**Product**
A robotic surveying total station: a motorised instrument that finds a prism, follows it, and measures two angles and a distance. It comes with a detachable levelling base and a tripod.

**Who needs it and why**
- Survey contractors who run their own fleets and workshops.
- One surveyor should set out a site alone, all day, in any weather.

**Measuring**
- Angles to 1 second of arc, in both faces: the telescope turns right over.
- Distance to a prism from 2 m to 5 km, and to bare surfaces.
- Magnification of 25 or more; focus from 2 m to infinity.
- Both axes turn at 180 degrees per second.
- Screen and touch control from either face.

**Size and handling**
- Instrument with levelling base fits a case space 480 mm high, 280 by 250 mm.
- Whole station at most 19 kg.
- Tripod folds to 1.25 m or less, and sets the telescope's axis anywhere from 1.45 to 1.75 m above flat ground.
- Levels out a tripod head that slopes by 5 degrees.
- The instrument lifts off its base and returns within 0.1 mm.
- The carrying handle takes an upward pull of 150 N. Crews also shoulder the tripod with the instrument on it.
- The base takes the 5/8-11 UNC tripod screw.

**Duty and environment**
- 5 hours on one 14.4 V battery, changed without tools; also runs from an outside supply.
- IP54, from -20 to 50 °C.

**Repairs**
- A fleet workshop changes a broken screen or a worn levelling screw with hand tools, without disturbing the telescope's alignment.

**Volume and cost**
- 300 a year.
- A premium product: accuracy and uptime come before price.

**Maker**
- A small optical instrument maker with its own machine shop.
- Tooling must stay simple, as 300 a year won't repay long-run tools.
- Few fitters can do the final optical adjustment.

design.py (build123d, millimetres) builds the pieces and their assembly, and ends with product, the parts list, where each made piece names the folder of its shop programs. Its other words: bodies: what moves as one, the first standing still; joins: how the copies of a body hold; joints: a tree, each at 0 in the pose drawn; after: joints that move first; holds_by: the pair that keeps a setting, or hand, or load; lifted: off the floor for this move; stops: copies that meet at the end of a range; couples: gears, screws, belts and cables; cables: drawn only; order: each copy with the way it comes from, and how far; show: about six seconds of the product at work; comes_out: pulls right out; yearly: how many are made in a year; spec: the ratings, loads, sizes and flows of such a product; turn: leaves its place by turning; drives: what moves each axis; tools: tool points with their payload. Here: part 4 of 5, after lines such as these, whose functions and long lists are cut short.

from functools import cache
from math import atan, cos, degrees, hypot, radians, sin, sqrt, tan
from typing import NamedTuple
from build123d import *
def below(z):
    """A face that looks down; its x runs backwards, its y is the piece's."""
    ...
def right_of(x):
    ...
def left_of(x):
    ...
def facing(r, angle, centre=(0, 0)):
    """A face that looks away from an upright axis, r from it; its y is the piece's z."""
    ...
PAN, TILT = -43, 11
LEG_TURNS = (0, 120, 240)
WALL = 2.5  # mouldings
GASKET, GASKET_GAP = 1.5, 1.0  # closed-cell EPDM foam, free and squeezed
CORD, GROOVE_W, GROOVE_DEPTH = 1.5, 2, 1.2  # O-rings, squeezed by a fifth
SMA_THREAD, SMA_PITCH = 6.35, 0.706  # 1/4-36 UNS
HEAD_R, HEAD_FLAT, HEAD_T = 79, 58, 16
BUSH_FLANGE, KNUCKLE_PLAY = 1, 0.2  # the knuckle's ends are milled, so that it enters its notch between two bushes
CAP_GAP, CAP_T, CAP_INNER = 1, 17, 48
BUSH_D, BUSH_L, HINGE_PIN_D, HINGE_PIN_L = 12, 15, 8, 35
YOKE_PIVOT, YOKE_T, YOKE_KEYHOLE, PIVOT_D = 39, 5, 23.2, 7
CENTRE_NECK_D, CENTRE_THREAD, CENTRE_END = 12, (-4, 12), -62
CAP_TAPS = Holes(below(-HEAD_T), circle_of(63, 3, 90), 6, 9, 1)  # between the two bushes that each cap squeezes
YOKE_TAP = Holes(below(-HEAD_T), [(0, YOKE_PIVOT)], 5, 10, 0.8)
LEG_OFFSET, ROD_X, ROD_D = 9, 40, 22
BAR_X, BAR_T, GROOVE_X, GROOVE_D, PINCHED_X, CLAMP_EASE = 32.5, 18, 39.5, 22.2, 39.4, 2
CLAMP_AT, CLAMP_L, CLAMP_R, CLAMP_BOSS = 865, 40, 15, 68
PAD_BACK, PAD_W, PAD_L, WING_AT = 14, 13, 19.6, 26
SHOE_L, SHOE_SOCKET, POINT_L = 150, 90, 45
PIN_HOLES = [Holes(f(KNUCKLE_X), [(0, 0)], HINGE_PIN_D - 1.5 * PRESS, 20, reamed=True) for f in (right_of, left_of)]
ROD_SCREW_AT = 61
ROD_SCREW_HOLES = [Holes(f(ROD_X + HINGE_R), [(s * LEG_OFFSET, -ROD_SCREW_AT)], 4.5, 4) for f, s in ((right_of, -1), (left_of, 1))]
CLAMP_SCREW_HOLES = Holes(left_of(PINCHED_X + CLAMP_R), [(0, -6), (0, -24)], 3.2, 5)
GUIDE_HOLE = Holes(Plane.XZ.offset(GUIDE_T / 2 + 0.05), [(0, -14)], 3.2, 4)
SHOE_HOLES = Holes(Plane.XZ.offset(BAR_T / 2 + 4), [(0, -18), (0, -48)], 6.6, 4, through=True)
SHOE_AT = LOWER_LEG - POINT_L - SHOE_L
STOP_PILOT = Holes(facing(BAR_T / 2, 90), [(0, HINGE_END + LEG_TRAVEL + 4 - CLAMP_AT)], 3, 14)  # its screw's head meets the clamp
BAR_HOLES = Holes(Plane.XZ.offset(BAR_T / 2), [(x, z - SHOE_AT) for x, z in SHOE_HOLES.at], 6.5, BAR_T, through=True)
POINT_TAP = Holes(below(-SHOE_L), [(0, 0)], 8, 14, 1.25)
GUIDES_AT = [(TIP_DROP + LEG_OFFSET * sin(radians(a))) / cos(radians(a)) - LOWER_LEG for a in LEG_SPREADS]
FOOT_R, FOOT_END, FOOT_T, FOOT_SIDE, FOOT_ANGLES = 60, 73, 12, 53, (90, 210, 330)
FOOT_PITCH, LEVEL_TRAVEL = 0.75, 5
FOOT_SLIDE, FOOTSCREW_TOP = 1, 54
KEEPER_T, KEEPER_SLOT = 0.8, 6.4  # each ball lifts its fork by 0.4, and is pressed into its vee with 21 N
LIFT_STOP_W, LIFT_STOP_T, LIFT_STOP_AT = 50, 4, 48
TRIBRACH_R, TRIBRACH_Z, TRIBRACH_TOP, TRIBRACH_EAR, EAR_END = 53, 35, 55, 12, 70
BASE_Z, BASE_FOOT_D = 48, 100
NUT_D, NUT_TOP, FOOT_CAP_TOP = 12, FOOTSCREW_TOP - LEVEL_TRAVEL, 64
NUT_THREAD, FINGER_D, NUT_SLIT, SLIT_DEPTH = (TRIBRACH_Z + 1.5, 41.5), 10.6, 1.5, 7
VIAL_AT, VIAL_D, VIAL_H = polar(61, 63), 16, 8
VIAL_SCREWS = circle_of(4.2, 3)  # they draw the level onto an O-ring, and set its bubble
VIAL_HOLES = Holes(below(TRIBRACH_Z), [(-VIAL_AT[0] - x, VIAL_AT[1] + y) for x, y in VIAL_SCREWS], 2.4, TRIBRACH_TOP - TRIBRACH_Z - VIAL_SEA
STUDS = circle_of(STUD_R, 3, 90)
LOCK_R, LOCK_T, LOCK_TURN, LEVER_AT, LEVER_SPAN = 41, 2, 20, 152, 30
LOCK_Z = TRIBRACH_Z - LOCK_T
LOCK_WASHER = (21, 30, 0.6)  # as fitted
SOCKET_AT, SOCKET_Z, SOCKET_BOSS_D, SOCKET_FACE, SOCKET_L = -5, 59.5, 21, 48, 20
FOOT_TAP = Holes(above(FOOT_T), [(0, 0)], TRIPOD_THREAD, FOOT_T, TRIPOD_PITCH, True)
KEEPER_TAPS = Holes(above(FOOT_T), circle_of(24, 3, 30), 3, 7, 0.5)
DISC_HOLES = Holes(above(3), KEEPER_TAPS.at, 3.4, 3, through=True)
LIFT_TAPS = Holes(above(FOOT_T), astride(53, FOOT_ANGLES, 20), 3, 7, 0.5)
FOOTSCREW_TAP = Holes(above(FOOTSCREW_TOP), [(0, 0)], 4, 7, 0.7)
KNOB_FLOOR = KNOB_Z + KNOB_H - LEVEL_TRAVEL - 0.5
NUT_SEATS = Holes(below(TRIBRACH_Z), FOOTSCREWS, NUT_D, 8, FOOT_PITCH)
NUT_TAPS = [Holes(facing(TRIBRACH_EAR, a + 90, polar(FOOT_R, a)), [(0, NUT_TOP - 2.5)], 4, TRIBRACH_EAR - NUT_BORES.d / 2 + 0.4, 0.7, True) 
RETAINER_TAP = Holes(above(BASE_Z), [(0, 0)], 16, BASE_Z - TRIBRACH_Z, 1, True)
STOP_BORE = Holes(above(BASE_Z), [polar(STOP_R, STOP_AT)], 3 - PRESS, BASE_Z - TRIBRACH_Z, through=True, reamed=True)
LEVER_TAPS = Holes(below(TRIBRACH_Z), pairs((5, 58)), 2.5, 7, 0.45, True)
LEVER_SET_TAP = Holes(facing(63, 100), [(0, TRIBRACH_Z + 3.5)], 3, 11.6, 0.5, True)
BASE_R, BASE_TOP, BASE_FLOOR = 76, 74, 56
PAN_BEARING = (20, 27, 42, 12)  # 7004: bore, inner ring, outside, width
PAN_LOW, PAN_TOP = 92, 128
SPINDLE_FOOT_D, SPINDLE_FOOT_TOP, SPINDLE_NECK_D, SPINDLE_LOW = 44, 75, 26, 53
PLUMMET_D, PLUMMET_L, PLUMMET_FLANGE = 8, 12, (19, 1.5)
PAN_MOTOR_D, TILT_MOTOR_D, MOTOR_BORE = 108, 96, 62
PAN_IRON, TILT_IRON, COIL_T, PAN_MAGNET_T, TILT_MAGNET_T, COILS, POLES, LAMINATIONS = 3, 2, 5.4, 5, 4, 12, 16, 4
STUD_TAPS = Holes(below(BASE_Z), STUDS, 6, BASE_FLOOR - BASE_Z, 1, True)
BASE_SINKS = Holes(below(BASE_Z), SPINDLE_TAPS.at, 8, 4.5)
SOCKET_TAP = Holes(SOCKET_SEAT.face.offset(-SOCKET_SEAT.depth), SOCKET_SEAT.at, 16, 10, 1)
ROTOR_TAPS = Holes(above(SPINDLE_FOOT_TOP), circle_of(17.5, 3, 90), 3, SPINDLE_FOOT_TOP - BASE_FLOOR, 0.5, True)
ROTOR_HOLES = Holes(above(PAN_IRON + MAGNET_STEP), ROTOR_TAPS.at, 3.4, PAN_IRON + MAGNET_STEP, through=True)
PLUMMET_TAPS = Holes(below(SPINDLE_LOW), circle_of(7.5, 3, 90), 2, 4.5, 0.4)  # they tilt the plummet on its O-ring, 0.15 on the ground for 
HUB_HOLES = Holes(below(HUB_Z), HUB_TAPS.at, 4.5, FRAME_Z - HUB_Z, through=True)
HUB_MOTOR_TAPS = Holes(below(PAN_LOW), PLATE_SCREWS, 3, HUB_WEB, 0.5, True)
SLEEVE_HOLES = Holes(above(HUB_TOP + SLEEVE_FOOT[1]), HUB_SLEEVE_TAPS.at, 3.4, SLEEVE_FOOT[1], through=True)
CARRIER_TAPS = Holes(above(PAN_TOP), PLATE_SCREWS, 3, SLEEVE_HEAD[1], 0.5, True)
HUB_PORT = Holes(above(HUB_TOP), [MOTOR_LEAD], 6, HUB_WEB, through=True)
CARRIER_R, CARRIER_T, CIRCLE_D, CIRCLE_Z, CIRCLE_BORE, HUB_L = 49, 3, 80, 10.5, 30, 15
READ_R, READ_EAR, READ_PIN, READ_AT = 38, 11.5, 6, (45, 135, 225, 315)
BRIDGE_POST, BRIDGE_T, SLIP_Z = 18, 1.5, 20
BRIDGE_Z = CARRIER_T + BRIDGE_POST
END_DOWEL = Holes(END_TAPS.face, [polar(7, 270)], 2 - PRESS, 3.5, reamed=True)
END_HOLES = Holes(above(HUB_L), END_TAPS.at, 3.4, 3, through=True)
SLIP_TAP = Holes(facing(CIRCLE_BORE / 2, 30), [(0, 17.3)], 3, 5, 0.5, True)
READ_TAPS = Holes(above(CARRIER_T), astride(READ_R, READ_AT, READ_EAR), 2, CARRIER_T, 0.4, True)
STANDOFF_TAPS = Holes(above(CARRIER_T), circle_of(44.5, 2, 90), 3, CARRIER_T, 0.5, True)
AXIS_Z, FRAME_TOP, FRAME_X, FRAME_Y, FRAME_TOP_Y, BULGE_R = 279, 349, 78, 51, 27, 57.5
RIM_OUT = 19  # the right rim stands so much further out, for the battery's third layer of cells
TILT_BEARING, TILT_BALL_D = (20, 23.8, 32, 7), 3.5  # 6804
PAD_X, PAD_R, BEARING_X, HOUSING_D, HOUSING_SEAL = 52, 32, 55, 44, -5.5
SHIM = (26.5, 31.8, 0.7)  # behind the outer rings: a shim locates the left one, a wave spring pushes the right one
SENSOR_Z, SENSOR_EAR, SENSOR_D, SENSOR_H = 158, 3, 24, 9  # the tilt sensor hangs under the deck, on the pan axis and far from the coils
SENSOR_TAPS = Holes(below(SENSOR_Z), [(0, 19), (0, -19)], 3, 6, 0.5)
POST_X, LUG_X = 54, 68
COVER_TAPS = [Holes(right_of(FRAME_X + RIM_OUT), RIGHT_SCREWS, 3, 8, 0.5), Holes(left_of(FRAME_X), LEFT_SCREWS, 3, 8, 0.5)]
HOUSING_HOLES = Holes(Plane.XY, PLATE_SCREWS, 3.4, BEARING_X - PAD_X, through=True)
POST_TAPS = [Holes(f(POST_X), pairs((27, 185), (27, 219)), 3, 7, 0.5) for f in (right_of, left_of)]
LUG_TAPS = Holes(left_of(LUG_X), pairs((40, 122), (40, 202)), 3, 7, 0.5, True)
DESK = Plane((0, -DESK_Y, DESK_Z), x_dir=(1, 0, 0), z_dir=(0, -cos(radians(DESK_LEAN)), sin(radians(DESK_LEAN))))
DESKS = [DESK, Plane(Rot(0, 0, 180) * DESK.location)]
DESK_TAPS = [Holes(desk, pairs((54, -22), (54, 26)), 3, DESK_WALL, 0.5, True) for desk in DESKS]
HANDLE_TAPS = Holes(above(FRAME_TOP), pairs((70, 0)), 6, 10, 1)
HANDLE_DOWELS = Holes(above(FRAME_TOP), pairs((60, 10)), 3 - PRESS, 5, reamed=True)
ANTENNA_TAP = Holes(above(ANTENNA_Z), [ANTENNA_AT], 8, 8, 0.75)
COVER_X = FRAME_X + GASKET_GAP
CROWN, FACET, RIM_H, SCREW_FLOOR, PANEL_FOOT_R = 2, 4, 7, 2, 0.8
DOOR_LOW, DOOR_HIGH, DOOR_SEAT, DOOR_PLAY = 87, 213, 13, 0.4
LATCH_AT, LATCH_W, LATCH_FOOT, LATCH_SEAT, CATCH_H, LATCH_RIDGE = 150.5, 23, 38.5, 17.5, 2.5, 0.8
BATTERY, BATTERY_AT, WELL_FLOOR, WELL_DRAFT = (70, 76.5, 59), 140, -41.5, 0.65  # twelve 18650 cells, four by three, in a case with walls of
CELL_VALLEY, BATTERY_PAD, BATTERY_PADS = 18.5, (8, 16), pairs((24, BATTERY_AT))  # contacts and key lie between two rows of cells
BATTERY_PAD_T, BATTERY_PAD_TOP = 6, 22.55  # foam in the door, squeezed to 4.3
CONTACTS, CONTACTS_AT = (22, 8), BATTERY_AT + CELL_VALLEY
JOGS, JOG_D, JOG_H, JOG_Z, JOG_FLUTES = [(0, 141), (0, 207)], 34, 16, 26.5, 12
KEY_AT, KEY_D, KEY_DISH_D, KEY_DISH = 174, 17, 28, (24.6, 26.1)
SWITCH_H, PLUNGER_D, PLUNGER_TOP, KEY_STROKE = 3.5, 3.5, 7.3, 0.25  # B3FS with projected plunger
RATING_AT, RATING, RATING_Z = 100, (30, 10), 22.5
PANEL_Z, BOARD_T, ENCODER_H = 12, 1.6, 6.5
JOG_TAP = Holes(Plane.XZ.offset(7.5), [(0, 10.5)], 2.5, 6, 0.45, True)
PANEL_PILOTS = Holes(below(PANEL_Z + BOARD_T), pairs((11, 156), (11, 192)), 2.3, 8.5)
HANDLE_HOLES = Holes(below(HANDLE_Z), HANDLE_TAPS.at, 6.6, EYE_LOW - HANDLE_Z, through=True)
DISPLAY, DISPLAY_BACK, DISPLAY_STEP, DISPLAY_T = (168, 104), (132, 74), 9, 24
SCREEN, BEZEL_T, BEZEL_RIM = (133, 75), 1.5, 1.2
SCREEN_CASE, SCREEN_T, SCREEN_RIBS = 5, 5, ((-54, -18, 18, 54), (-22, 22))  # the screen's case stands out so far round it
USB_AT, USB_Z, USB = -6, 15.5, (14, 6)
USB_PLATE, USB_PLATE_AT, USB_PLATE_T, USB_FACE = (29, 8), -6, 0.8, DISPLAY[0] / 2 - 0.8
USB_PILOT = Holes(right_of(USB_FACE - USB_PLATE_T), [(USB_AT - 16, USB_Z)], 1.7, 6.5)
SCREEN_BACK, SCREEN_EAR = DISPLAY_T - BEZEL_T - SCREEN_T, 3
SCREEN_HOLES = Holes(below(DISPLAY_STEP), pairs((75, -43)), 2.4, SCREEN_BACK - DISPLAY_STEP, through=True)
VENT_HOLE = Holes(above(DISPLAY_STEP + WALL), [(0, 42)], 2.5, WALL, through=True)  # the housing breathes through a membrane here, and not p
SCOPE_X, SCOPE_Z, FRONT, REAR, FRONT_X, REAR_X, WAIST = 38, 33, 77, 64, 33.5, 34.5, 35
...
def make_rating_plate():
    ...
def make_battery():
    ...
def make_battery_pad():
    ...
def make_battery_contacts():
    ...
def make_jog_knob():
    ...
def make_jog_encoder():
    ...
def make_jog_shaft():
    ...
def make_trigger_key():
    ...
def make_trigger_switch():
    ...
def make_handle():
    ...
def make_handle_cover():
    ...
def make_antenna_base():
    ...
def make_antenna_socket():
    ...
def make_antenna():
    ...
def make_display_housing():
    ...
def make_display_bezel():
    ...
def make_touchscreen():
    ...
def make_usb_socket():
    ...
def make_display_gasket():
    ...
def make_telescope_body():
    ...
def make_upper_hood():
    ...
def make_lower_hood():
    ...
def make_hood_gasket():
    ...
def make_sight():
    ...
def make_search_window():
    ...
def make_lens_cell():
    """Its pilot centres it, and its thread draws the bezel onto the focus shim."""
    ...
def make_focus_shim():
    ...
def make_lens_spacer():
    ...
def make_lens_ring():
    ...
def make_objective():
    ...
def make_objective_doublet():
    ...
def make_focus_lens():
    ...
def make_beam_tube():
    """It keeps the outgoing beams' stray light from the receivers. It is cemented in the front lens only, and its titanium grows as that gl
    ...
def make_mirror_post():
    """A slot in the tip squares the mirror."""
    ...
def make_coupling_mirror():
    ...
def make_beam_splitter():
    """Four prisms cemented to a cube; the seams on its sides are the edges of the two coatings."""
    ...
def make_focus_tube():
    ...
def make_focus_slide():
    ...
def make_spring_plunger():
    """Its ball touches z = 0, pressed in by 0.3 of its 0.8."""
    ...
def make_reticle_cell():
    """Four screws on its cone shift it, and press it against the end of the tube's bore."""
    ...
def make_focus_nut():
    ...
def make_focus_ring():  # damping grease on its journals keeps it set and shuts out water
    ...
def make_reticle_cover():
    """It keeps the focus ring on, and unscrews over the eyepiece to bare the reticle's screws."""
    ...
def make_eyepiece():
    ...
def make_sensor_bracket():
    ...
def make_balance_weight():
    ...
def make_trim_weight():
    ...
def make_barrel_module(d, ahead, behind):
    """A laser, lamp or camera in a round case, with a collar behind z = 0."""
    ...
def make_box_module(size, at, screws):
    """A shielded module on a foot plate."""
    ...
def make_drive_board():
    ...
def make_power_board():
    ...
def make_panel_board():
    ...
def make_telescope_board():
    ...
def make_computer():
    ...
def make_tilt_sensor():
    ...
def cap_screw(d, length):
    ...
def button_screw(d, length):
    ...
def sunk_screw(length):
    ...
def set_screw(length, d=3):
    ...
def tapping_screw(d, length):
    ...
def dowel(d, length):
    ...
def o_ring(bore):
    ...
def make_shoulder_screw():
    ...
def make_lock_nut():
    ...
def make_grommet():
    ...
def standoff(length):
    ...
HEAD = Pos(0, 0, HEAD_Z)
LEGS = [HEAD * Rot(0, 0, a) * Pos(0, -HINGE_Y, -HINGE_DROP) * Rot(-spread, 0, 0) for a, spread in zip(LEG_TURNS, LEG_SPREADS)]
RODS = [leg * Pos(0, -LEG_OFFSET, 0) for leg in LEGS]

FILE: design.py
ROD_LEAN = degrees(atan((ROD_X - PINCHED_X) / (CLAMP_AT + WING_AT - ROD_SCREW_AT)))
ROD = Pos(ROD_X, 0, -ROD_SCREW_AT) * Rot(0, ROD_LEAN, 0) * Pos(0, 0, ROD_SCREW_AT)
BARS = [rods * Pos(0, 0, -at) for rods, at in zip(RODS, GUIDES_AT)]
CLAMPS = [rods * Pos(0, 0, -CLAMP_AT) for rods in RODS]
WINGS = [clamp * Pos(0, 0, -WING_AT) * right_of(PINCHED_X + PAD_BACK).location for clamp in CLAMPS]
SHOES = [bar * Pos(0, 0, -SHOE_AT) for bar in BARS]
FEET = [HEAD * Rot(0, 0, a) * Pos(FOOT_R, 0) for a in FOOT_ANGLES]
LEVER = HEAD * Rot(0, 0, LEVER_AT - 90)
SOCKET = HEAD * SOCKET_TAP.face.location * Pos(*SOCKET_TAP.at[0])
ALIDADE = HEAD * Rot(0, 0, PAN)
SCOPE = ALIDADE * Pos(0, 0, AXIS_Z) * Rot(-TILT, 0, 0)
UNDER = SCOPE * Rot(0, 180, 0)
NOSE, TAIL = SCOPE * FRONT_FACE.location, SCOPE * REAR_FACE.location
POST = SCOPE * Pos(0, LASER_AT)
ILLUMINATOR, PRISM_LASER = (Pos(0, LASER_AT, COMBINER_Z) * facing(SIDE_LASER_R, a).location for a in (ILLUMINATOR_AT, PRISM_LASER_AT))
RIGHT, LEFT = (ALIDADE * side.location for side in (right_of(COVER_X + RIM_OUT), left_of(COVER_X)))
RIGHT_SEAT, LEFT_SEAT = SEATS = [ALIDADE * Pos(0, 0, AXIS_Z) * side(BEARING_X).location for side in (right_of, left_of)]
RIGHT_END, LEFT_END = ENDS = [SCOPE * side(BEARING_X).location for side in (right_of, left_of)]
CARRIERS = [ALIDADE * Pos(0, 0, PAN_TOP) * Rot(0, 0, 90), RIGHT_SEAT]
CIRCLES = [HEAD * Pos(0, 0, PAN_TOP), RIGHT_END]
PAN_BEARINGS = [Pos(0, 0, PAN_LOW), Pos(0, 0, PAN_TOP - PAN_BEARING[3])]
KNOBS = [LEFT * Pos(*at, JOG_Z) for at in JOGS]
KEY = LEFT * Pos(0, KEY_AT, PANEL_Z + BOARD_T)
DISPLAYS = [ALIDADE * desk.offset(GASKET_GAP).location for desk in DESKS]
DRIVE, POWER, COMPUTER = (ALIDADE * holes.face.location for holes in (LUG_TAPS, *POST_TAPS))
SENSOR_SEATS = {name: SCOPE * Plane.XZ.offset(-BRACKET_Y - BRACKET_T).location * Pos(x, z) for name, (x, z, _) in SENSORS.items()}


def seats(frames, holes, lift):
    """Where the screws of these holes bear, lift above their face."""
    frames = frames if isinstance(frames, list) else [frames]
    groups = holes if isinstance(holes, list) else [holes]
    return [frame * group.face.location * Pos(x, y, lift) for frame in frames for group in groups for x, y in group.at]


def placed(piece, frames, shift=Location()):
    return [frame * shift * piece for frame in frames]


if __name__ == "__main__":
    assembly = Compound(children=[
        HEAD * make_tripod_head(),  # Tripod head-1
        *placed(make_hinge_cap(), [HEAD * Rot(0, 0, a) for a in LEG_TURNS]),  # Hinge cap
        *placed(cap_screw(6, 25), seats(HEAD, CAP_TAPS, CAP_GAP + CAP_T)),  # Hinge screw
        HEAD * Pos(0, 0, -HEAD_T - YOKE_T) * make_yoke(),  # Yoke-1
        *placed(make_shoulder_screw(), seats(HEAD, YOKE_TAP, 0)),  # Yoke screw
        HEAD * make_centre_screw(),  # Centre screw-1
        *placed(make_leg_hinge(), LEGS),  # Leg hinge
        *placed(dowel(HINGE_PIN_D, HINGE_PIN_L), seats(LEGS, PIN_HOLES, -PIN_HOLES[0].depth)),  # Hinge pin
        *placed(make_hinge_bush(), seats(LEGS, PIN_HOLES, KNUCKLE_PLAY / 2)),  # Hinge bush
        *placed(make_fixed_rod(), RODS, Rot(0, 0, 180) * ROD),  # Fixed rod
        *placed(make_clamping_rod(), RODS, ROD),  # Clamping rod
        *placed(tapping_screw(4.2, 19), seats(LEGS, ROD_SCREW_HOLES, 0)),  # Rod screw
        *placed(make_leg_clamp(), CLAMPS),  # Leg clamp
        *placed(tapping_screw(2.9, 19), seats(CLAMPS, CLAMP_SCREW_HOLES, 0)),  # Clamp screw
        *placed(make_clamp_pad(), CLAMPS, Pos(PINCHED_X, 0, -WING_AT)),  # Clamp pad
        *placed(make_wing_screw(), WINGS, Rot(0, 0, 35)),  # Wing screw
        *placed(make_sliding_bar(), BARS),  # Sliding bar
        *placed(make_guide_cap(), BARS),  # Guide cap
        *placed(tapping_screw(2.9, 16), seats(BARS, GUIDE_HOLE, 0)),  # Guide screw
        *placed(tapping_screw(4.2, 13), seats(BARS, STOP_PILOT, 0)),  # Bar stop
        *placed(make_shoe(), SHOES),  # Shoe
        *placed(make_point(), SHOES, Pos(0, 0, -SHOE_L)),  # Point
        *placed(button_screw(6, 35), seats(SHOES, SHOE_HOLES, 0)),  # Shoe bolt
        *placed(ring_of(6.4, 12, 1.6), seats(BARS, BAR_HOLES, -BAR_T - 1.6)),  # Shoe washer
        *placed(make_lock_nut(), seats(BARS, BAR_HOLES, -BAR_T - 1.6), Rot(180, 0, 0)),  # Shoe nut

        HEAD * make_foot_plate(),  # Foot plate-1
        *placed(make_vee_block(), FEET),  # Vee block
        HEAD * Pos(0, 0, FOOT_T) * make_keeper_plate(),  # Keeper plate-1
        HEAD * Pos(0, 0, FOOT_T + KEEPER_T) * make_keeper_disc(),  # Keeper disc-1

        *placed(sunk_screw(10), seats(HEAD, KEEPER_TAPS, KEEPER_T + DISC_HOLES.depth)),  # Keeper screw
        *placed(make_lift_stop(), [HEAD * Rot(0, 0, a - 90) for a in FOOT_ANGLES], Pos(0, 0, FOOT_T)),  # Lift stop
        *placed(sunk_screw(10), seats(HEAD, LIFT_TAPS, LIFT_STOP_T)),  # Lift stop screw
        *placed(make_footscrew(), FEET),  # Footscrew
        *placed(make_footscrew_knob(), FEET),  # Footscrew knob
        *placed(ring_of(4.3, 9, 0.8), seats(FEET, FOOTSCREW_TAP, 0)),  # Stop washer
        *placed(button_screw(4, 6), seats(FEET, FOOTSCREW_TAP, 0.8)),  # Stop screw
        *placed(make_footscrew_nut(), FEET),  # Footscrew nut
        *placed(set_screw(6, 4), seats(HEAD, NUT_TAPS, FINGER_D / 2 + 6 - TRIBRACH_EAR)),  # Nut screw
        *placed(make_footscrew_cap(), FEET),  # Footscrew cap
        HEAD * make_tribrach_body(),  # Tribrach body-1
        HEAD * Pos(*VIAL_AT, TRIBRACH_TOP - VIAL_H) * make_vial(),  # Circular level-1
        HEAD * Pos(*VIAL_AT, TRIBRACH_TOP - VIAL_H - GROOVE_DEPTH / 2) * o_ring(12),  # Level cushion-1
        *placed(cap_screw(2, 16), seats(HEAD, VIAL_HOLES, 0)),  # Level screw
        *placed(dowel(3, 12), seats(HEAD, STOP_BORE, LOCK_Z - BASE_Z)),  # Stop pin
        HEAD * Pos(0, 0, LOCK_Z) * make_lock_ring(),  # Lock ring-1
        LEVER * make_lock_lever(),  # Lock lever-1
        *placed(cap_screw(2.5, 8), seats(LEVER, LEVER_TAPS, LOCK_T)),  # Lever screw
        *placed(set_screw(10), seats(LEVER, LEVER_SET_TAP, -1.5)),  # Transport screw
        HEAD * Pos(0, 0, LOCK_Z - LOCK_WASHER[2]) * ring_of(*LOCK_WASHER),  # Wave washer-1
        HEAD * make_lock_retainer(),  # Lock retainer-1

        HEAD * make_base(),  # Base-1
        HEAD * make_pan_seal(),  # Pan seal-1
        *placed(make_stud(), [HEAD * Pos(*at) for at in STUDS]),  # Stud
        SOCKET * make_socket_housing(),  # Socket housing-1
        SOCKET * Pos(0, 0, SOCKET_L - 2) * make_socket(),  # Socket-1
        HEAD * make_spindle(),  # Spindle-1
        *placed(cap_screw(4, 10), seats(HEAD, BASE_SINKS, -BASE_SINKS.depth)),  # Spindle screw
        HEAD * Pos(0, 0, SPINDLE_LOW - GROOVE_DEPTH - PLUMMET_FLANGE[1]) * make_laser_plummet(),  # Laser plummet-1
        HEAD * Pos(0, 0, SPINDLE_LOW - GROOVE_DEPTH / 2) * o_ring(9),  # Plummet seal-1
        *placed(cap_screw(2, 6), seats(HEAD, PLUMMET_TAPS, GROOVE_DEPTH + PLUMMET_FLANGE[1])),  # Plummet screw
        HEAD * Pos(0, 0, SPINDLE_FOOT_TOP) * make_pan_rotor(),  # Pan rotor-1
        *placed(cap_screw(3, 10), seats(HEAD, ROTOR_TAPS, ROTOR_HOLES.depth)),  # Pan rotor screw
        HEAD * Pos(0, 0, SPINDLE_FOOT_TOP + PAN_IRON) * make_magnet_ring(PAN_MOTOR_D, PAN_MAGNET_T),  # Pan magnets-1
        ALIDADE * below(PAN_LOW - PAN_IRON).location * make_stator(PAN_MOTOR_D),  # Pan stator-1
        ALIDADE * Pos(0, 0, PAN_LOW - PAN_IRON) * make_pan_return_plate(),  # Pan return plate-1
        *placed(cap_screw(3, 8), seats(ALIDADE, HUB_MOTOR_TAPS, PAN_IRON)),  # Pan plate screw
        *placed(ring_of(*PAN_BEARING[:2], PAN_BEARING[3]), [HEAD * at for at in PAN_BEARINGS]),  # Pan bearing inner
        *placed(ring_of(PAN_BEARING[1] + 0.6, *PAN_BEARING[2:]), [ALIDADE * at for at in PAN_BEARINGS]),  # Pan bearing outer
        HEAD * Pos(0, 0, PAN_LOW + PAN_BEARING[3]) * make_inner_spacer(),  # Inner spacer-1
        ALIDADE * Pos(0, 0, PAN_LOW + PAN_BEARING[3]) * make_outer_spacer(),  # Outer spacer-1
        ALIDADE * make_pan_hub(),  # Pan hub-1
        ALIDADE * make_bearing_sleeve(),  # Bearing sleeve-1
        *placed(cap_screw(3, 8), seats(ALIDADE, SLEEVE_HOLES, 0)),  # Sleeve screw
        *placed(make_grommet(), seats(ALIDADE, HUB_PORT, 0)),  # Grommet
        *placed(cap_screw(4, 12), seats(ALIDADE, HUB_HOLES, 0)),  # Hub screw
        ALIDADE * Pos(0, 0, SENSOR_Z - SENSOR_EAR) * make_tilt_sensor(),  # Tilt sensor-1
        *placed(cap_screw(3, 8), seats(ALIDADE, SENSOR_TAPS, SENSOR_EAR)),  # Sensor screw

        *placed(make_circle_hub(), CIRCLES),  # Circle hub
        *placed(ring_of(CIRCLE_BORE, CIRCLE_D, 2), CIRCLES, Pos(0, 0, CIRCLE_Z)),  # Code disc
        *placed(cap_screw(3, 8), seats([*CIRCLES, LEFT_END], END_HOLES, 0)),  # Shaft screw
        *placed(dowel(2, 6), seats([*CIRCLES, LEFT_END], END_DOWEL, -END_DOWEL.depth)),  # Shaft dowel
        *placed(make_slip_ring(), CIRCLES),  # Slip ring
        *placed(set_screw(10), seats(CIRCLES, SLIP_TAP, -1.02)),  # Slip ring screw
        *placed(make_head_carrier(), CARRIERS),  # Head carrier
        *placed(cap_screw(3, 8), seats(ALIDADE, CARRIER_TAPS, CARRIER_T)),  # Carrier screw
        *placed(make_read_head(), [carrier * Rot(0, 0, a) for carrier in CARRIERS for a in READ_AT], Pos(0, 0, CARRIER_T)),  # Read head
        *placed(cap_screw(2, 5), seats(CARRIERS, READ_TAPS, 2)),  # Read head screw
        *placed(standoff(BRIDGE_POST), seats(CARRIERS, STANDOFF_TAPS, 0)),  # Bridge standoff
        *placed(make_bridge(), CARRIERS, Pos(0, 0, BRIDGE_Z)),  # Bridge
        *placed(cap_screw(3, 6), seats(CARRIERS, STANDOFF_TAPS, BRIDGE_POST + BRIDGE_T)),  # Bridge screw
        *placed(make_slip_ring_shaft(), CARRIERS),  # Slip ring shaft
        *placed(make_ring_coupling(), CARRIERS, Pos(0, 0, BRIDGE_Z)),  # Ring coupling

        ALIDADE * make_frame(),  # Frame-1
        *placed(make_trunnion(), ENDS),  # Trunnion
        *placed(o_ring(17.5), ENDS, Pos(0, 0, TRUNNION_SEAL)),  # Trunnion seal
        *placed(sunk_screw(10), seats(ENDS, FLANGE_HOLES, 0)),  # Trunnion screw
        *placed(dowel(3, 8), seats(SCOPE, TRUNNION_DOWELS, -5)),  # Trunnion dowel
        *placed(make_bearing_housing(), SEATS),  # Bearing housing
        *placed(o_ring(41.5), SEATS, Pos(0, 0, HOUSING_SEAL)),  # Housing seal
        RIGHT_SEAT * Pos(0, 0, -TILT_BEARING[3] - SHIM[2]) * ring_of(*SHIM),  # Preload washer-1
        LEFT_SEAT * Pos(0, 0, -TILT_BEARING[3] - SHIM[2]) * ring_of(*SHIM),  # Bearing shim-1
        *placed(tilt_bearing_ring(outer=False), ENDS, Pos(0, 0, -TILT_BEARING[3])),  # Tilt bearing inner
        *placed(tilt_bearing_ring(outer=True), SEATS, Pos(0, 0, -TILT_BEARING[3])),  # Tilt bearing outer
        *placed(cap_screw(3, 10), seats(RIGHT_SEAT, HOUSING_HOLES, CARRIER_T) + seats(LEFT_SEAT, HOUSING_HOLES, TILT_IRON)),  # Housing screw
        *placed(make_tilt_return_plate(), [LEFT_SEAT * Pos(0, 0, k * TILT_IRON / LAMINATIONS) for k in range(LAMINATIONS)]),  # Tilt return plate
        LEFT_SEAT * Pos(0, 0, TILT_IRON) * make_stator(TILT_MOTOR_D),  # Tilt stator-1
        LEFT_END * below(HUB_L - 3).location * make_magnet_ring(TILT_MOTOR_D, TILT_MAGNET_T),  # Tilt magnets-1
        LEFT_END * make_tilt_rotor(),  # Tilt rotor-1

        DRIVE * make_drive_board(),  # Drive board-1
        POWER * make_power_board(),  # Power board-1
        COMPUTER * make_computer(),  # Computer-1
        *placed(cap_screw(3, 8), seats(ALIDADE, [*POST_TAPS, LUG_TAPS], BOARD_T) + seats(SCOPE, BOARD_TAPS, STANDOFF_L + BOARD_T)),  # Board screw
        *placed(make_side_gasket(), [RIGHT, LEFT], Pos(0, 0, -GASKET_GAP)),  # Side gasket
        RIGHT * make_battery_cover(),  # Battery cover-1
        LEFT * make_knob_cover(),  # Knob cover-1
        *placed(ring_of(3.05, 5.8, 0.5), seats(ALIDADE, COVER_TAPS, GASKET_GAP + SCREW_FLOOR)),  # Sealing washer
        *placed(cap_screw(3, 10), seats(ALIDADE, COVER_TAPS, GASKET_GAP + SCREW_FLOOR + 0.4)),  # Cover screw
        RIGHT * Pos(0, CONTACTS_AT, WELL_FLOOR) * make_battery_contacts(),  # Battery contacts-1
        RIGHT * Pos(0, BATTERY_AT, WELL_FLOOR) * make_battery(),  # Battery-1
        RIGHT * Pos(0, BATTERY_AT, DOOR_SEAT) * make_door_gasket(),  # Door gasket-1
        RIGHT * make_battery_door(),  # Battery door-1
        *placed(make_battery_pad(), [RIGHT * Pos(*at, BATTERY_PAD_TOP - BATTERY_PAD_T) for at in BATTERY_PADS]),  # Battery pad
        *placed(make_door_latch(), [RIGHT * Pos(0, LATCH_AT) * Rot(0, 0, a) for a in (0, 180)]),  # Door latch
        LEFT * Pos(0, 0, PANEL_Z) * make_panel_board(),  # Panel board-1
        *placed(tapping_screw(2.9, 9.5), seats(LEFT, PANEL_PILOTS, BOARD_T)),  # Panel screw
        *placed(make_jog_encoder(), [LEFT * Pos(*at, PANEL_Z + BOARD_T) for at in JOGS]),  # Jog encoder
        *placed(make_jog_shaft(), [LEFT * Pos(*at, PANEL_Z + BOARD_T) for at in JOGS]),  # Jog shaft
        *placed(o_ring(7), [LEFT * Pos(*at, PANEL_Z + BOARD_T + ENCODER_H + GROOVE_DEPTH / 2) for at in JOGS]),  # Jog seal
        *placed(make_jog_knob(), KNOBS),  # Jog knob
        *placed(set_screw(6, JOG_TAP.d), seats(KNOBS, JOG_TAP, 0)),  # Knob screw
        KEY * make_trigger_switch(),  # Trigger switch-1
        KEY * Pos(0, 0, SWITCH_H - 2) * ring_of(0, PLUNGER_D, PLUNGER_TOP - SWITCH_H + 2),  # Switch plunger-1
        KEY * make_trigger_key(),  # Trigger key-1
        LEFT * Pos(0, RATING_AT, RATING_Z) * make_rating_plate(),  # Rating plate-1

        *placed(make_display_gasket(), DISPLAYS, Pos(0, 0, -GASKET_GAP)),  # Display gasket
        *placed(make_display_housing(), DISPLAYS),  # Display housing
        *placed(cap_screw(3, 8), seats(ALIDADE, DESK_TAPS, GASKET_GAP + WALL)),  # Display screw
        *placed(make_display_bezel(), DISPLAYS, Pos(0, 0, DISPLAY_T - BEZEL_T)),  # Display bezel
        *placed(make_touchscreen(), DISPLAYS, Pos(0, 0, DISPLAY_T - BEZEL_T)),  # Touchscreen
        *placed(ring_of(2.05, 4.2, 0.5), seats(DISPLAYS, SCREEN_HOLES, 0)),  # Screen washer
        *placed(cap_screw(2, 12), seats(DISPLAYS, SCREEN_HOLES, 0.4)),  # Screen screw
        *placed(make_usb_socket(), DISPLAYS, right_of(USB_FACE).location * Pos(USB_AT, USB_Z)),  # USB socket
        *placed(tapping_screw(2.2, 6.5), seats(DISPLAYS, USB_PILOT, USB_PLATE_T)),  # USB screw
        *placed(ring_of(0, 7.6, 0.3), seats(DISPLAYS, VENT_HOLE, 0)),  # Vent
        ALIDADE * make_handle(),  # Handle-1
        ALIDADE * make_handle_cover(),  # Handle cover-1
        *placed(cap_screw(6, 20), seats(ALIDADE, HANDLE_TAPS, HANDLE_HOLES.depth)),  # Handle screw
        *placed(dowel(3, 8), seats(ALIDADE, HANDLE_DOWELS, -5)),  # Handle dowel
        *placed(make_antenna_base(), seats(ALIDADE, ANTENNA_TAP, 0)),  # Antenna base
        *placed(make_antenna_socket(), seats(ALIDADE, ANTENNA_TAP, 5)),  # Antenna socket
        *placed(make_antenna(), seats(ALIDADE, ANTENNA_TAP, 10)),  # Antenna

        SCOPE * make_telescope_body(),  # Telescope body-1
        NOSE * make_lens_cell(),  # Lens cell-1
        NOSE * Pos(0, 0, CELL_SEAL) * o_ring(51.5),  # Cell seal-1
        NOSE * make_focus_shim(),  # Focus shim-1
        NOSE * Pos(0, 0, DOUBLET_VERTEX) * make_objective_doublet(),  # Objective doublet-1
        NOSE * Pos(0, 0, DOUBLET_FRONT) * make_lens_spacer(),  # Lens spacer-1
        NOSE * Pos(0, 0, LENS_VERTEX) * make_objective(),  # Objective-1
        NOSE * make_lens_ring(),  # Lens ring-1
        NOSE * make_beam_tube(),  # Beam tube-1
        NOSE * Pos(0, 0, BEAM_WINDOW_AT) * ring_of(0, BEAM_WINDOW_D, BEAM_WINDOW_T),  # Beam window-1
        POST * make_mirror_post(),  # Mirror post-1
        POST * make_coupling_mirror(),  # Coupling mirror-1
        *placed(cap_screw(2.5, 8), seats(POST, MIRROR_HOLES, 0)),  # Post screw
        *placed(dowel(2, 6), seats(SCOPE, MIRROR_DOWEL, -MIRROR_DOWEL.depth)),  # Post dowel
        SCOPE * Pos(0, PRISM_AT) * make_beam_splitter(),  # Beam splitter-1
        TAIL * make_focus_tube(),  # Focus tube-1
        *placed(sunk_screw(8), seats(TAIL, TUBE_HOLES, 0)),  # Tube screw
        TAIL * make_focus_slide(),  # Focus slide-1
        *placed(make_spring_plunger(), seats(SCOPE, PLUNGER_TAPS, FOCUS_BORE / 2 - 0.02 - BENCH_Z)),  # Slide plunger
        TAIL * Pos(0, 0, FOCUS_LENS_AT) * Rot(180, 0, 0) * make_focus_lens(),  # Focus lens-1
        TAIL * make_focus_nut(),  # Focus nut-1
        *placed(dowel(2, 8), seats(TAIL, NUT_PIN, -9.1)),  # Focus pin
        TAIL * make_focus_ring(),  # Focus ring-1
        TAIL * Pos(0, 0, RETICLE_AT - 10) * ring_of(0, RETICLE_D, 10),  # Erecting prism-1
        TAIL * Pos(0, 0, RETICLE_AT) * ring_of(0, RETICLE_D, RETICLE_T),  # Reticle-1
        TAIL * make_reticle_cell(),  # Reticle cell-1
        *placed(set_screw(4, 2), seats(TAIL, RETICLE_TAPS, 0.15)),  # Reticle screw
        TAIL * make_reticle_cover(),  # Reticle cover-1
        TAIL * Pos(0, 0, TUBE_END) * make_eyepiece(),  # Eyepiece-1
        SCOPE * Pos(0, 0, BENCH_Z) * make_box_module((33, 34, 18), PRISM_AT, CAMERA_TAPS),  # Centring camera-1
        UNDER * Pos(0, 0, BENCH_Z) * make_box_module((50, 52, 44), 1, METER_TAPS),  # Distance meter-1
        *placed(cap_screw(3, 8), seats(SCOPE, [CAMERA_TAPS, METER_TAPS], 3)),  # Module screw
        POST * Pos(0, 0, POST_END - 1) * ring_of(0, LASER_D, LASER_L),  # Laser-1
        *placed(set_screw(4, 2), seats(POST, LASER_TAPS, 0)),  # Laser screw
        POST * Pos(0, 0, COMBINER_Z - COMBINER / 2) * Rot(0, 0, ILLUMINATOR_AT) * block_of((COMBINER, COMBINER), 0, COMBINER),  # Beam combiner-1
        SCOPE * ILLUMINATOR * ring_of(0, *SIDE_LASER),  # Illuminator-1
        SCOPE * PRISM_LASER * ring_of(0, *SIDE_LASER),  # Prism laser-1
        SCOPE * make_sensor_bracket(),  # Sensor bracket-1
        SCOPE * Pos(0, 0, BARREL_Z + BRACKET_T) * make_balance_weight(),  # Balance weight-1
        *placed(cap_screw(3, 14), seats(SCOPE, BRACKET_TAPS, BRACKET_T + WEIGHT[2])),  # Bracket screw
        SCOPE * Pos(0, 0, BENCH_Z) * make_trim_weight(),  # Trim weight-1
        *placed(cap_screw(3, 20), seats(SCOPE, TRIM_TAPS, TRIM[2])),  # Weight screw
        SENSOR_SEATS["emitter"] * make_barrel_module(SENSORS["emitter"][2], 14, 7),  # Search emitter-1
        SENSOR_SEATS["receiver"] * make_barrel_module(SENSORS["receiver"][2], 14, 7),  # Search receiver-1
        SENSOR_SEATS["camera"] * make_barrel_module(SENSORS["camera"][2], 14, 7),  # Overview camera-1
        SENSOR_SEATS["light"] * make_barrel_module(SENSORS["light"][2], 14, 7),  # Guide light-1
        *placed(standoff(STANDOFF_L), seats(SCOPE, BOARD_TAPS, 0)),  # Standoff
        SCOPE * Pos(0, 0, SCOPE_BOARD_Z) * make_telescope_board(),  # Telescope board-1
        *placed(make_hood_gasket(), [SCOPE, UNDER], Pos(0, 0, SCOPE_Z)),  # Hood gasket
        SCOPE * make_upper_hood(),  # Upper hood-1
        UNDER * make_lower_hood(),  # Lower hood-1
        *placed(cap_screw(2.5, 10), seats(SCOPE, HOOD_TAPS, GASKET_GAP + HOOD_FLANGE)),  # Hood screw
        SCOPE * WINDOW_FACE.offset(-WINDOW_SEAT).location * make_search_window(),  # Search window-1
        UNDER * Pos(0, 0, SIGHT_Z) * make_sight(),  # Sight-1
        UNDER * Pos(0, 6 - SIGHT_L / 2, SIGHT_Z + SIGHT_D / 2 + 0.5) * Rot(90, 0, 0) * ring_of(0, 6, 6),  # Sight lens-1
        *placed(tapping_screw(2.2, 6.5), seats(UNDER, SIGHT_PILOTS, 2)),  # Sight screw
    ])


# ---- The product
def copies(*names):
    """ "Stud 1-3" stands for Stud-1, Stud-2 and Stud-3, "Stud 2" for Stud-2, "Base" for Base-1."""
    found = []
    for name in names:
        piece, _, span = name.rpartition(" ")
        if not span[0].isdigit():
            piece, span = name, "1"
        first, _, last = span.partition("-")
        found += [f"{piece}-{k}" for k in range(int(first), int(last or first) + 1)]
    return found


def share(piece, n, each):
    """The copies of a piece that belong to the n-th of several equal groups."""
    return f"{piece} {(n - 1) * each + 1}-{n * each}"


def point(frame, *at):
    return list((frame * Pos(*at or (0, 0, 0))).position)


def way(frame, direction=(0, 0, 1)):
    return list(Vector(point(frame, *direction)) - frame.position)


UP, DOWN = (0, 0, 1), (0, 0, -1)


def put(frame, direction, travel, *names):
    """One step for each name, or for each tuple of names that go in together."""
    return [{"put": [n] if n[0] == "@" else copies(*([n] if isinstance(n, str) else n)), "from": way(frame, direction), "travel": travel} for n in names]


def screws_in(frame, holes, piece):
    """One step for each screw of these holes, each along its own axis."""
    return [step for n, seat in enumerate(seats(frame, holes, 0), 1) for step in put(seat, UP, 12, f"{piece} {n}")]


def group(name, first, *steps):
    return [{"group": name, "steps": [{"put": copies(first)}, *(step for some in steps for step in some)]}]


def leg_steps(n):
    leg, right, left, outer, inner = LEGS[n - 1], (1, 0, 0), (-1, 0, 0), (0, -1, 0), (0, 1, 0)
    return group(f"leg {n}", f"Leg hinge {n}",
                 put(leg, right, 40, f"Hinge pin {2 * n - 1}", f"Hinge bush {2 * n - 1}"), put(leg, left, 40, f"Hinge pin {2 * n}", f"Hinge bush {2 * n}"),
                 put(leg, DOWN, 70, (f"Fixed rod {n}", f"Clamping rod {n}")), put(leg, right, 30, f"Rod screw {2 * n - 1}"), put(leg, left, 30, f"Rod screw {2 * n}"),
                 group(f"bar {n}", f"Sliding bar {n}", put(leg, UP, 30, f"Guide cap {n}"), put(leg, outer, 25, f"Guide screw {n}"), put(leg, inner, 25, f"Bar stop {n}")),
                 put(leg, DOWN, 440, f"@bar {n}"),
                 put(leg, right, 20, f"Clamp pad {n}"), put(leg, DOWN, 570, f"Leg clamp {n}"), put(leg, right, 30, f"Wing screw {n}"),
                 put(leg, left, 30, share("Clamp screw", n, 2)), put(leg, outer, 45, f"Shoe {n}", share("Shoe bolt", n, 2)),
                 put(leg, inner, 25, share("Shoe washer", n, 2), share("Shoe nut", n, 2)), put(leg, DOWN, 20, f"Point {n}"))


def encoder_steps(n, carrier_screws):
    """The lead is drawn out through the shaft, plugged onto the slip ring, and goes back in ahead of it."""
    axis = CARRIERS[n - 1]
    return [*group(f"heads {n}", f"Head carrier {n}", put(axis, UP, 20, share("Read head", n, 4), share("Read head screw", n, 8), share("Bridge standoff", n, 2))),
            *put(axis, UP, 50, f"@heads {n}", carrier_screws),
            *group(f"circle {n}", f"Circle hub {n}", put(axis, UP, 15, f"Code disc {n}")),
            *put(axis, UP, 40, f"@circle {n}", share("Shaft screw", n, 3), (f"Slip ring {n}", f"Slip ring shaft {n}")),
            *put(CIRCLES[n - 1] * SLIP_TAP.face.location, UP, 12, f"Slip ring screw {n}"),
            *group(f"bridge {n}", f"Bridge {n}", put(axis, UP, 10, f"Ring coupling {n}")), *put(axis, UP, 20, f"@bridge {n}", share("Bridge screw", n, 2))]


def trunnion_steps(n, washer):
    end = ENDS[n - 1]
    return [*group(f"trunnion {n}", f"Trunnion {n}", put(end, DOWN, 10, f"Trunnion seal {n}"), put(end, UP, 10, f"Shaft dowel {n + 1}")),
            *group(f"housing {n}", f"Bearing housing {n}", put(end, DOWN, 10, f"Housing seal {n}")),
            *put(end, UP, 60, f"Trunnion dowel {n}", f"@trunnion {n}", share("Trunnion screw", n, 4), f"@housing {n}", washer, (f"Tilt bearing inner {n}", f"Tilt bearing outer {n}"))]


def display_steps(n):
    display = DISPLAYS[n - 1]
    return [*put(display, UP, 40, f"Display gasket {n}", f"Display housing {n}", share("Display screw", n, 4), f"Vent {n}"), *put(display, (1, 0, 0), 20, f"USB socket {n}", f"USB screw {n}"),
            *group(f"screen {n}", f"Display bezel {n}", put(display, DOWN, 10, f"Touchscreen {n}")), *put(display, UP, 20, f"@screen {n}"),
            *put(display, DOWN, 14, share("Screen washer", n, 2), share("Screen screw", n, 2))]


def cable(d, finish, body, frame, *corners):
    """A cable through corners given in a frame; each corner is a bend of a little over three diameters' radius."""
    at = [Vector(point(frame, *corner)) for corner in corners]
    ways = [(b - a).normalized() for a, b in zip(at, at[1:])]
    through = [(at[0], ways[0])]
    for corner, before, after in zip(at[1:], ways, ways[1:]):
        reach = 3.1 * d * tan(radians(before.get_angle(after) / 2))
        through += [(corner - before * reach, before), (corner + after * reach, after)]
    return {"d": d, "finish": finish, "through": [[body, list(p), list(w)] for p, w in [*through, (at[-1], ways[-1])]]}


def drive_plug(name, rise):
    across, z = DRIVE_PLUGS[name]
    return (-LUG_X - rise, -across, z), (-LUG_X - BOARD_T - PLUG_H, -across, z)


def power_plug(name, rise):
    return (POST_X + rise, *POWER_PLUGS[name]), (POST_X + BOARD_T + PLUG_H, *POWER_PLUGS[name])

def computer_plug(name, rise):
    across = -COMPUTER_PLUGS[name][0]
    return (-POST_X - BOARD_T - PLUG_H, across, COMPUTER_PLUG_Z), (-POST_X - rise, across, COMPUTER_PLUG_Z)


def scope_plug(name, z):
    return (*SCOPE_PLUGS[name], z), (*SCOPE_PLUGS[name], SCOPE_BOARD_Z + BOARD_T + PLUG_H)


def sensor_cable(name, z):
    x, level, _ = SENSORS[name]
    return cable(1.2, BLACK, "telescope", SCOPE, (x, BRACKET_Y + BRACKET_T + 7, level), (x, -40, level), (SCOPE_PLUGS[name][0], -20, z), *scope_plug(name, z))


def side_laser_cable(seat, *corners):
    return cable(1.2, RED, "telescope", SCOPE, *(point(seat, 0, 0, SIDE_LASER[1] + out) for out in (0, 4)), *corners)


def display_cable(side):
    inside, screen = (DESK.from_local_coords((-12, 0, z)) for z in (-16, GASKET_GAP + SCREEN_BACK))
    corners = [*computer_plug("front screen", 10), (-64, -16, 146), (-40, -48, 146), (-12, -56, 126), tuple(inside), tuple(screen)]
    return cable(0.5, FLAT, "alidade", ALIDADE, *((x, side * y, z) for x, y, z in corners))


def made(material, finish, *names, **more):
    return {name: {"folder": name.lower().replace(" ", "_"), "material": material, "finish": finish, **({"threads": THREADS[name]} if name in THREADS else {}), **more} for name in names}


def standard(size, *names, finish="stainless steel"):
    return {name: {"bought": size, "finish": finish} for name in names}


def unit(what, finish, grams, *threads, **more):
    return {"bought": what, "finish": finish, "grams": grams, **({"threads": list(threads)} if threads else {}), **more}


def glass(what, grams, finish="clear"):
    return unit(what, finish, grams, material="glass")


def ground_to(lens, what, grams, finish="clear"):
    return glass(f"{what}, {' and '.join(lens.glasses)}, radii {' / '.join(f'{r:g}' if r else 'flat' for r in lens.radii)}", grams, finish)


def thread(male, d, pitch, low, high, at=(0, 0)):
    return {"male": male, "d": d, "pitch": pitch, "from": [*at, high], "to": [*at, low]}


def tapped(holes):
    return [{"male": False, "d": holes.d, "pitch": holes.pitch, "from": point(holes.face.location, x, y, 0), "to": point(holes.face.location, x, y, -holes.depth)} for x, y in holes.at]


def screwed_into(holes, low, high):
    return [thread(True, holes.d, holes.pitch, low, high)]


THREADS = {  # where made pieces screw together
    "Foot plate": tapped(FOOT_TAP), "Centre screw": screwed_into(FOOT_TAP, *CENTRE_THREAD),
    "Shoe": tapped(POINT_TAP), "Point": screwed_into(POINT_TAP, 2.5, 12),
    "Tribrach body": tapped(RETAINER_TAP) + tapped(NUT_SEATS), "Lock retainer": screwed_into(RETAINER_TAP, TRIBRACH_Z + 2, TRIBRACH_Z + 11),
    "Base": tapped(STUD_TAPS) + tapped(SOCKET_TAP), "Stud": screwed_into(STUD_TAPS, BASE_Z + 2, BASE_FLOOR + 1), "Socket housing": screwed_into(SOCKET_TAP, -6, -1.6),
    "Frame": tapped(ANTENNA_TAP), "Antenna base": screwed_into(ANTENNA_TAP, -6, -1.5),
    "Footscrew nut": [thread(False, 8, FOOT_PITCH, TRIBRACH_Z - LEVEL_TRAVEL, NUT_TOP), *screwed_into(NUT_SEATS, *NUT_THREAD)],
    "Footscrew": [thread(True, 8, FOOT_PITCH, KNOB_FLOOR + 0.4, FOOTSCREW_TOP)],
    "Telescope body": tapped(CELL_TAP), "Lens cell": [thread(False, LENS_THREAD, LENS_PITCH, LENS_THREAD_END, 3), *screwed_into(CELL_TAP, -CELL_THREAD_END, -CELL_PILOT - RELIEF)],
    "Lens ring": [thread(True, LENS_THREAD, LENS_PITCH, LENS_FRONT, 2.5)],
    "Focus ring": [thread(False, FOCUS_THREAD, FOCUS_PITCH, *RING_THREAD)], "Focus nut": [thread(True, FOCUS_THREAD, FOCUS_PITCH, FOCUS_PIN - 2.5, FOCUS_PIN + 2.5)],
    "Reticle cover": [thread(False, COVER_THREAD, FINE_PITCH, COVER_AT, TUBE_END)], "Focus tube": [thread(True, COVER_THREAD, FINE_PITCH, COVER_AT + RELIEF, TUBE_END)],
}
GREY, BLUE, DARK, YELLOW = "#b4b9b4 paint", "#1f4fa5 plastic", "#202226 paint", "#e6b814 paint"
BLACK, FLAT, RED, ANODISED = "black plastic", "#c8862a plastic", "#d8281e plastic", "#17181a anodised"
ALU, CAST, STAINLESS = "aluminium 6061-T6", "aluminium A356", "stainless steel 303"
PAN_MOTOR = "frameless axial-flux torque motor 108 x 11, 14.4 V, 0.3 N m/A, 2 A peak"
TILT_MOTOR = "frameless axial-flux torque motor 96 x 10, 14.4 V, 0.15 N m/A, 1 A peak"
PAN_PAIR = "angular contact ball bearing 7004 AC P4, 20 x 42 x 12, of a matched back-to-back pair with 150 N preload"
SLIP_RING = "capsule slip ring 8 x 24 with ball bearings and keyed plug, 14 ways, 1 A each, gold contacts"
JOG_ENCODER = "sealed rotary encoder EC11, 30 detents, flatted shaft"
SWITCH = "tactile push switch B3FS, 6 x 6 x 7.3, with return spring, 24 V 50 mA"
THREE = (1, 2, 3)

product = {
    "name": "Robotic total station on its tripod",
    "yearly": 300,
    "pieces": {
        **made(ALU, DARK, "Tripod head", "Hinge cap", "Foot plate", "Tribrach body", "Lock lever", "Keeper disc"),
        **made(ALU, ANODISED, "Footscrew knob", "Footscrew cap", "Antenna base", "Lens cell", "Lens ring", "Focus tube", "Focus ring", "Reticle cover", "Reticle cell", "Mirror post",
               "Lift stop", "Pan hub", "Lens spacer", "Focus shim"),
        **made("titanium grade 2", DARK, "Beam tube"),
        **made(ALU, GREY, "Base", "Socket housing", "Telescope body"),
        **made(ALU, "aluminium", "Head carrier", "Clamp pad"),
        **made("aluminium 5052-H32", "aluminium", "Bridge", "Sensor bracket"),
        **made("aluminium 5052-H32", ANODISED, "Rating plate"),
        **made(CAST, GREY, "Frame", "Handle"),
        **made(CAST, DARK, "Leg hinge", "Leg clamp", "Shoe"),
        **made("ash", YELLOW, "Fixed rod", "Clamping rod", "Sliding bar"),
        **made("stainless steel 304", "stainless steel", "Yoke"),
        **made("stainless steel 304", DARK, "Lock ring"),
        **made("stainless spring steel 301", DARK, "Keeper plate", flexible=True),
        **made(STAINLESS, "stainless steel", "Stud", "Circle hub"),
        **made("stainless steel 420", "stainless steel", "Point", "Footscrew", "Vee block"),
        **made("alloy steel 42CrMo4", "steel", "Spindle", "Bearing sleeve", "Bearing housing", "Trunnion", "Inner spacer", "Outer spacer"),
        **made("mild steel S235", "zinc steel", "Pan rotor", "Pan return plate", "Tilt rotor"),
        **made("electrical steel M400-50A", "steel", "Tilt return plate"),
        **made("brass C360", "brass", "Centre screw", "Focus slide", "Focus nut", "Balance weight", "Trim weight"),
        **made("brass C360", DARK, "Footscrew nut", "Lock retainer"),
        **made("acetal (POM)", BLACK, "Hinge bush"),
        **made("PC-ABS", BLUE, "Knob cover", "Battery cover", "Battery door", "Door latch", "Handle cover"),
        **made("PC-ABS", "#b4b9b4 plastic", "Upper hood", "Lower hood"),
        **made("PC-ABS", BLACK, "Display housing", "Jog knob"),
        **made("PA6-GF30", BLACK, "Guide cap"),
        **made("PA12", BLACK, "Sight"),
        **made("acrylic", BLACK, "Display bezel"),
        **made("silicone", RED, "Trigger key"),
        **made("rubber NBR", "black rubber", "Pan seal"),
        **made("foam", "black rubber", "Side gasket", "Door gasket", "Display gasket", "Hood gasket", "Battery pad"),
        **made("FR4", "green plastic", "Drive board", "Power board", "Panel board", "Telescope board"),
        **standard("ISO4762 M2x5", "Read head screw"),
        **standard("ISO4762 M2x6", "Plummet screw"),
        **standard("ISO4762 M2x12", "Screen screw"),
        **standard("ISO4762 M2x16", "Level screw"),
        **standard("ISO4762 M2.5x8", "Lever screw", "Post screw"),
        **standard("ISO4762 M2.5x10", "Hood screw"),
        **standard("ISO4762 M3x6", "Bridge screw"),
        **standard("ISO4762 M3x8", "Sleeve screw", "Pan plate screw", "Sensor screw", "Shaft screw", "Carrier screw", "Board screw", "Module screw", "Display screw"),
        **standard("ISO4762 M3x10", "Pan rotor screw", "Housing screw", "Cover screw"),
        **standard("ISO4762 M3x14", "Bracket screw"),
        **standard("ISO4762 M3x20", "Weight screw"),
        **standard("ISO4762 M4x10", "Spindle screw"),
        **standard("ISO4762 M4x12", "Hub screw"),
        **standard("ISO4762 M6x20", "Handle screw", finish="blackened steel"),
        **standard("ISO7380 M4x6", "Stop screw"),
        **standard("ISO7380 M6x35", "Shoe bolt"),
        **standard("ISO4762 M6x25", "Hinge screw"),
        **standard("ISO10642 M3x8", "Tube screw"),
        **standard("ISO10642 M3x10", "Keeper screw", "Lift stop screw", "Trunnion screw"),
        **standard("ISO4026 M2.5x6", "Knob screw"),
        **standard("ISO4026 M3x10", "Slip ring screw", "Transport screw"),
        **standard("ISO4026 M2x4", "Laser screw", "Reticle screw"),
        **standard("ISO4026 M4x6", "Nut screw"),
        **standard("TAPPING 2.2x6.5", "Sight screw", "USB screw"),
        **standard("TAPPING 2.9x9.5", "Panel screw"),
        **standard("TAPPING 2.9x16", "Guide screw"),
        **standard("TAPPING 2.9x19", "Clamp screw"),
        **standard("TAPPING 4.2x13", "Bar stop"),
        **standard("TAPPING 4.2x19", "Rod screw"),
        **standard("ISO2338 2x6", "Post dowel", "Shaft dowel"),
        **standard("ISO2338 2x8", "Focus pin"),
        **standard("ISO2338 3x8", "Trunnion dowel", "Handle dowel"),
        **standard("ISO2338 3x12", "Stop pin"),
        **standard("ISO2338 8x35", "Hinge pin"),
        **standard("ISO7089 M4", "Stop washer"),
        **standard("ISO7089 M6", "Shoe washer"),
        **standard("ISO7040 M6", "Shoe nut"),
        **standard("BEARING 6804", "Tilt bearing inner", "Tilt bearing outer", finish="steel"),  # class P4, stainless, with shields that don't touch and a low-temperature grease
        **standard("ORING 7x1.5", "Jog seal", finish="black rubber"),
        **standard("ORING 9x1.5", "Plummet seal", finish="black rubber"),
        **standard("ORING 12x1.5", "Level cushion", finish="black rubber"),
        **standard("ORING 17.5x1.5", "Trunnion seal", finish="black rubber"),
        **standard("ORING 41.5x1.5", "Housing seal", finish="black rubber"),
        **standard("ORING 51.5x1.5", "Cell seal", finish="black rubber"),
        "Pan bearing inner": unit(PAN_PAIR, "steel", 24),
        "Pan bearing outer": unit(PAN_PAIR, "steel", 44),
        "Preload washer": unit("stainless wave washer for a 32 mm bearing, 2 high when free, 60 N at 0.7", "stainless steel", 0.5),
        "Bearing shim": unit("stainless shim ring 26.5 x 31.8 x 0.7", "stainless steel", 1.3),
        "Wave washer": unit("stainless wave washer 21 x 30 of 0.3 strip, 2 high when free, 40 N at 0.6", "stainless steel", 0.9),
        "Slide plunger": unit("spring plunger M4 x 9 with acetal ball, stroke 0.8, 4 to 10 N", "stainless steel", 0.6, thread(True, 4, 0.7, 0.5, 9.5)),
        "Yoke screw": unit("shoulder screw DIN 923 M5 x 5", "stainless steel", 4, thread(True, 5, 0.8, -7, 0)),
        **{name: unit(f"hexagon standoff M3 x {length}, male and female", "brass", length / 5, thread(True, 3, 0.5, -6, 0), thread(False, 3, 0.5, length - 8, length))
           for name, length in (("Standoff", STANDOFF_L), ("Bridge standoff", BRIDGE_POST))},
        "Ring coupling": unit("rubber bush 4 x 6 with a collar", "black rubber", 0.1, material="rubber"),
        "Grommet": unit("cable grommet for a 6 mm hole", "black rubber", 0.4, material="rubber"),
        "Screen washer": unit("sealing washer 2 x 4.2 x 0.5", "black rubber", 0.01, material="rubber NBR"),
        "Sealing washer": unit("sealing washer 3 x 5.8 x 0.5", "black rubber", 0.02, material="rubber NBR"),
        "Wing screw": unit("stainless wing screw M8 x 18 with plastic grip", BLACK, 18, thread(True, 8, 1.25, 0, 18)),
        "Circular level": unit("circular level 16 x 9 in a metal cup, 8 minutes per 2 mm", "#c9dfc0 plastic", 4, *(thread(False, 2, 0.4, 0, 4.8, at) for at in VIAL_SCREWS)),
        "Socket": unit("push-pull socket size 1, 6 poles, M12, for 14.4 V supply and RS-232", "chrome", 10, thread(True, 12, 1, -10, 0)),
        "Laser plummet": unit("laser plummet module 8 x 15 with adjusting flange, 635 nm, 5 V 0.1 W", "brass", 7),
        "Pan stator": unit(PAN_MOTOR, "copper", 150),
        "Pan magnets": unit(PAN_MOTOR, "nickel", 210),
        "Tilt stator": unit(TILT_MOTOR, "copper", 100),
        "Tilt magnets": unit(TILT_MOTOR, "nickel", 112),
        "Code disc": glass("absolute encoder disc 80 x 30 x 2, chrome on glass", 22, "chrome"),
        "Read head": unit("optical encoder read head, RS-485, 5 V 0.2 W", BLACK, 5),
        "Slip ring": unit(SLIP_RING, "brass", 5),
        "Slip ring shaft": unit(SLIP_RING, BLACK, 1),
        "Tilt sensor": unit("two-axis liquid tilt sensor, 3 minutes of arc, 5 V 0.2 W", "aluminium", 30),
        "Computer": unit("Android computer module, 3 GB, 32 GB, with 4G, WLAN, Bluetooth and barometer, 5 V 4 W", "steel", 35),
        "Battery": unit("lithium-ion battery pack 14.4 V 9600 mAh with protection and thermistor", BLACK, 675),
        "Battery contacts": unit("sprung battery connector, 3 poles, 5 A", BLACK, 3),
        "Jog encoder": unit(JOG_ENCODER, "steel", 3),
        "Jog shaft": unit(JOG_ENCODER, "aluminium", 2),
        "Trigger switch": unit(SWITCH, "steel", 0.2),
        "Switch plunger": unit(SWITCH, BLACK, 0.06),
        "Touchscreen": unit("6 inch touchscreen 720 x 1280, 5 V 1.5 W", "#dcebf5 plastic", 110, *(thread(False, 2, 0.4, -SCREEN_T, SCREEN_EAR - SCREEN_T, at) for at in SCREEN_HOLES.at)),
        "Vent": unit("self-adhesive ePTFE membrane vent 7.6, IP67", "white plastic", 0.02),
        "USB socket": unit("sealed micro USB panel socket", "dark grey plastic", 2),
        "Antenna socket": unit("SMA jack with pigtail", "brass", 4, thread(True, SMA_THREAD, SMA_PITCH, 5, 10)),
        "Antenna": unit("stub antenna 2.4 GHz, SMA", "black rubber", 4, thread(False, SMA_THREAD, SMA_PITCH, 0, 6)),
        "Objective": ground_to(FRONT_LENS, "coated lens 47 x 5.5, bored 10.5", 22, "#0c1a1c glass"),
        "Objective doublet": ground_to(DOUBLET, "cemented doublet 47 x 12.5, bored 10.5", 66),
        "Beam window": glass("coated plane window 8 x 1.5", 0.2, "#0c1a1c glass"),
        "Coupling mirror": glass("right-angle mirror prism 5", 0.2),
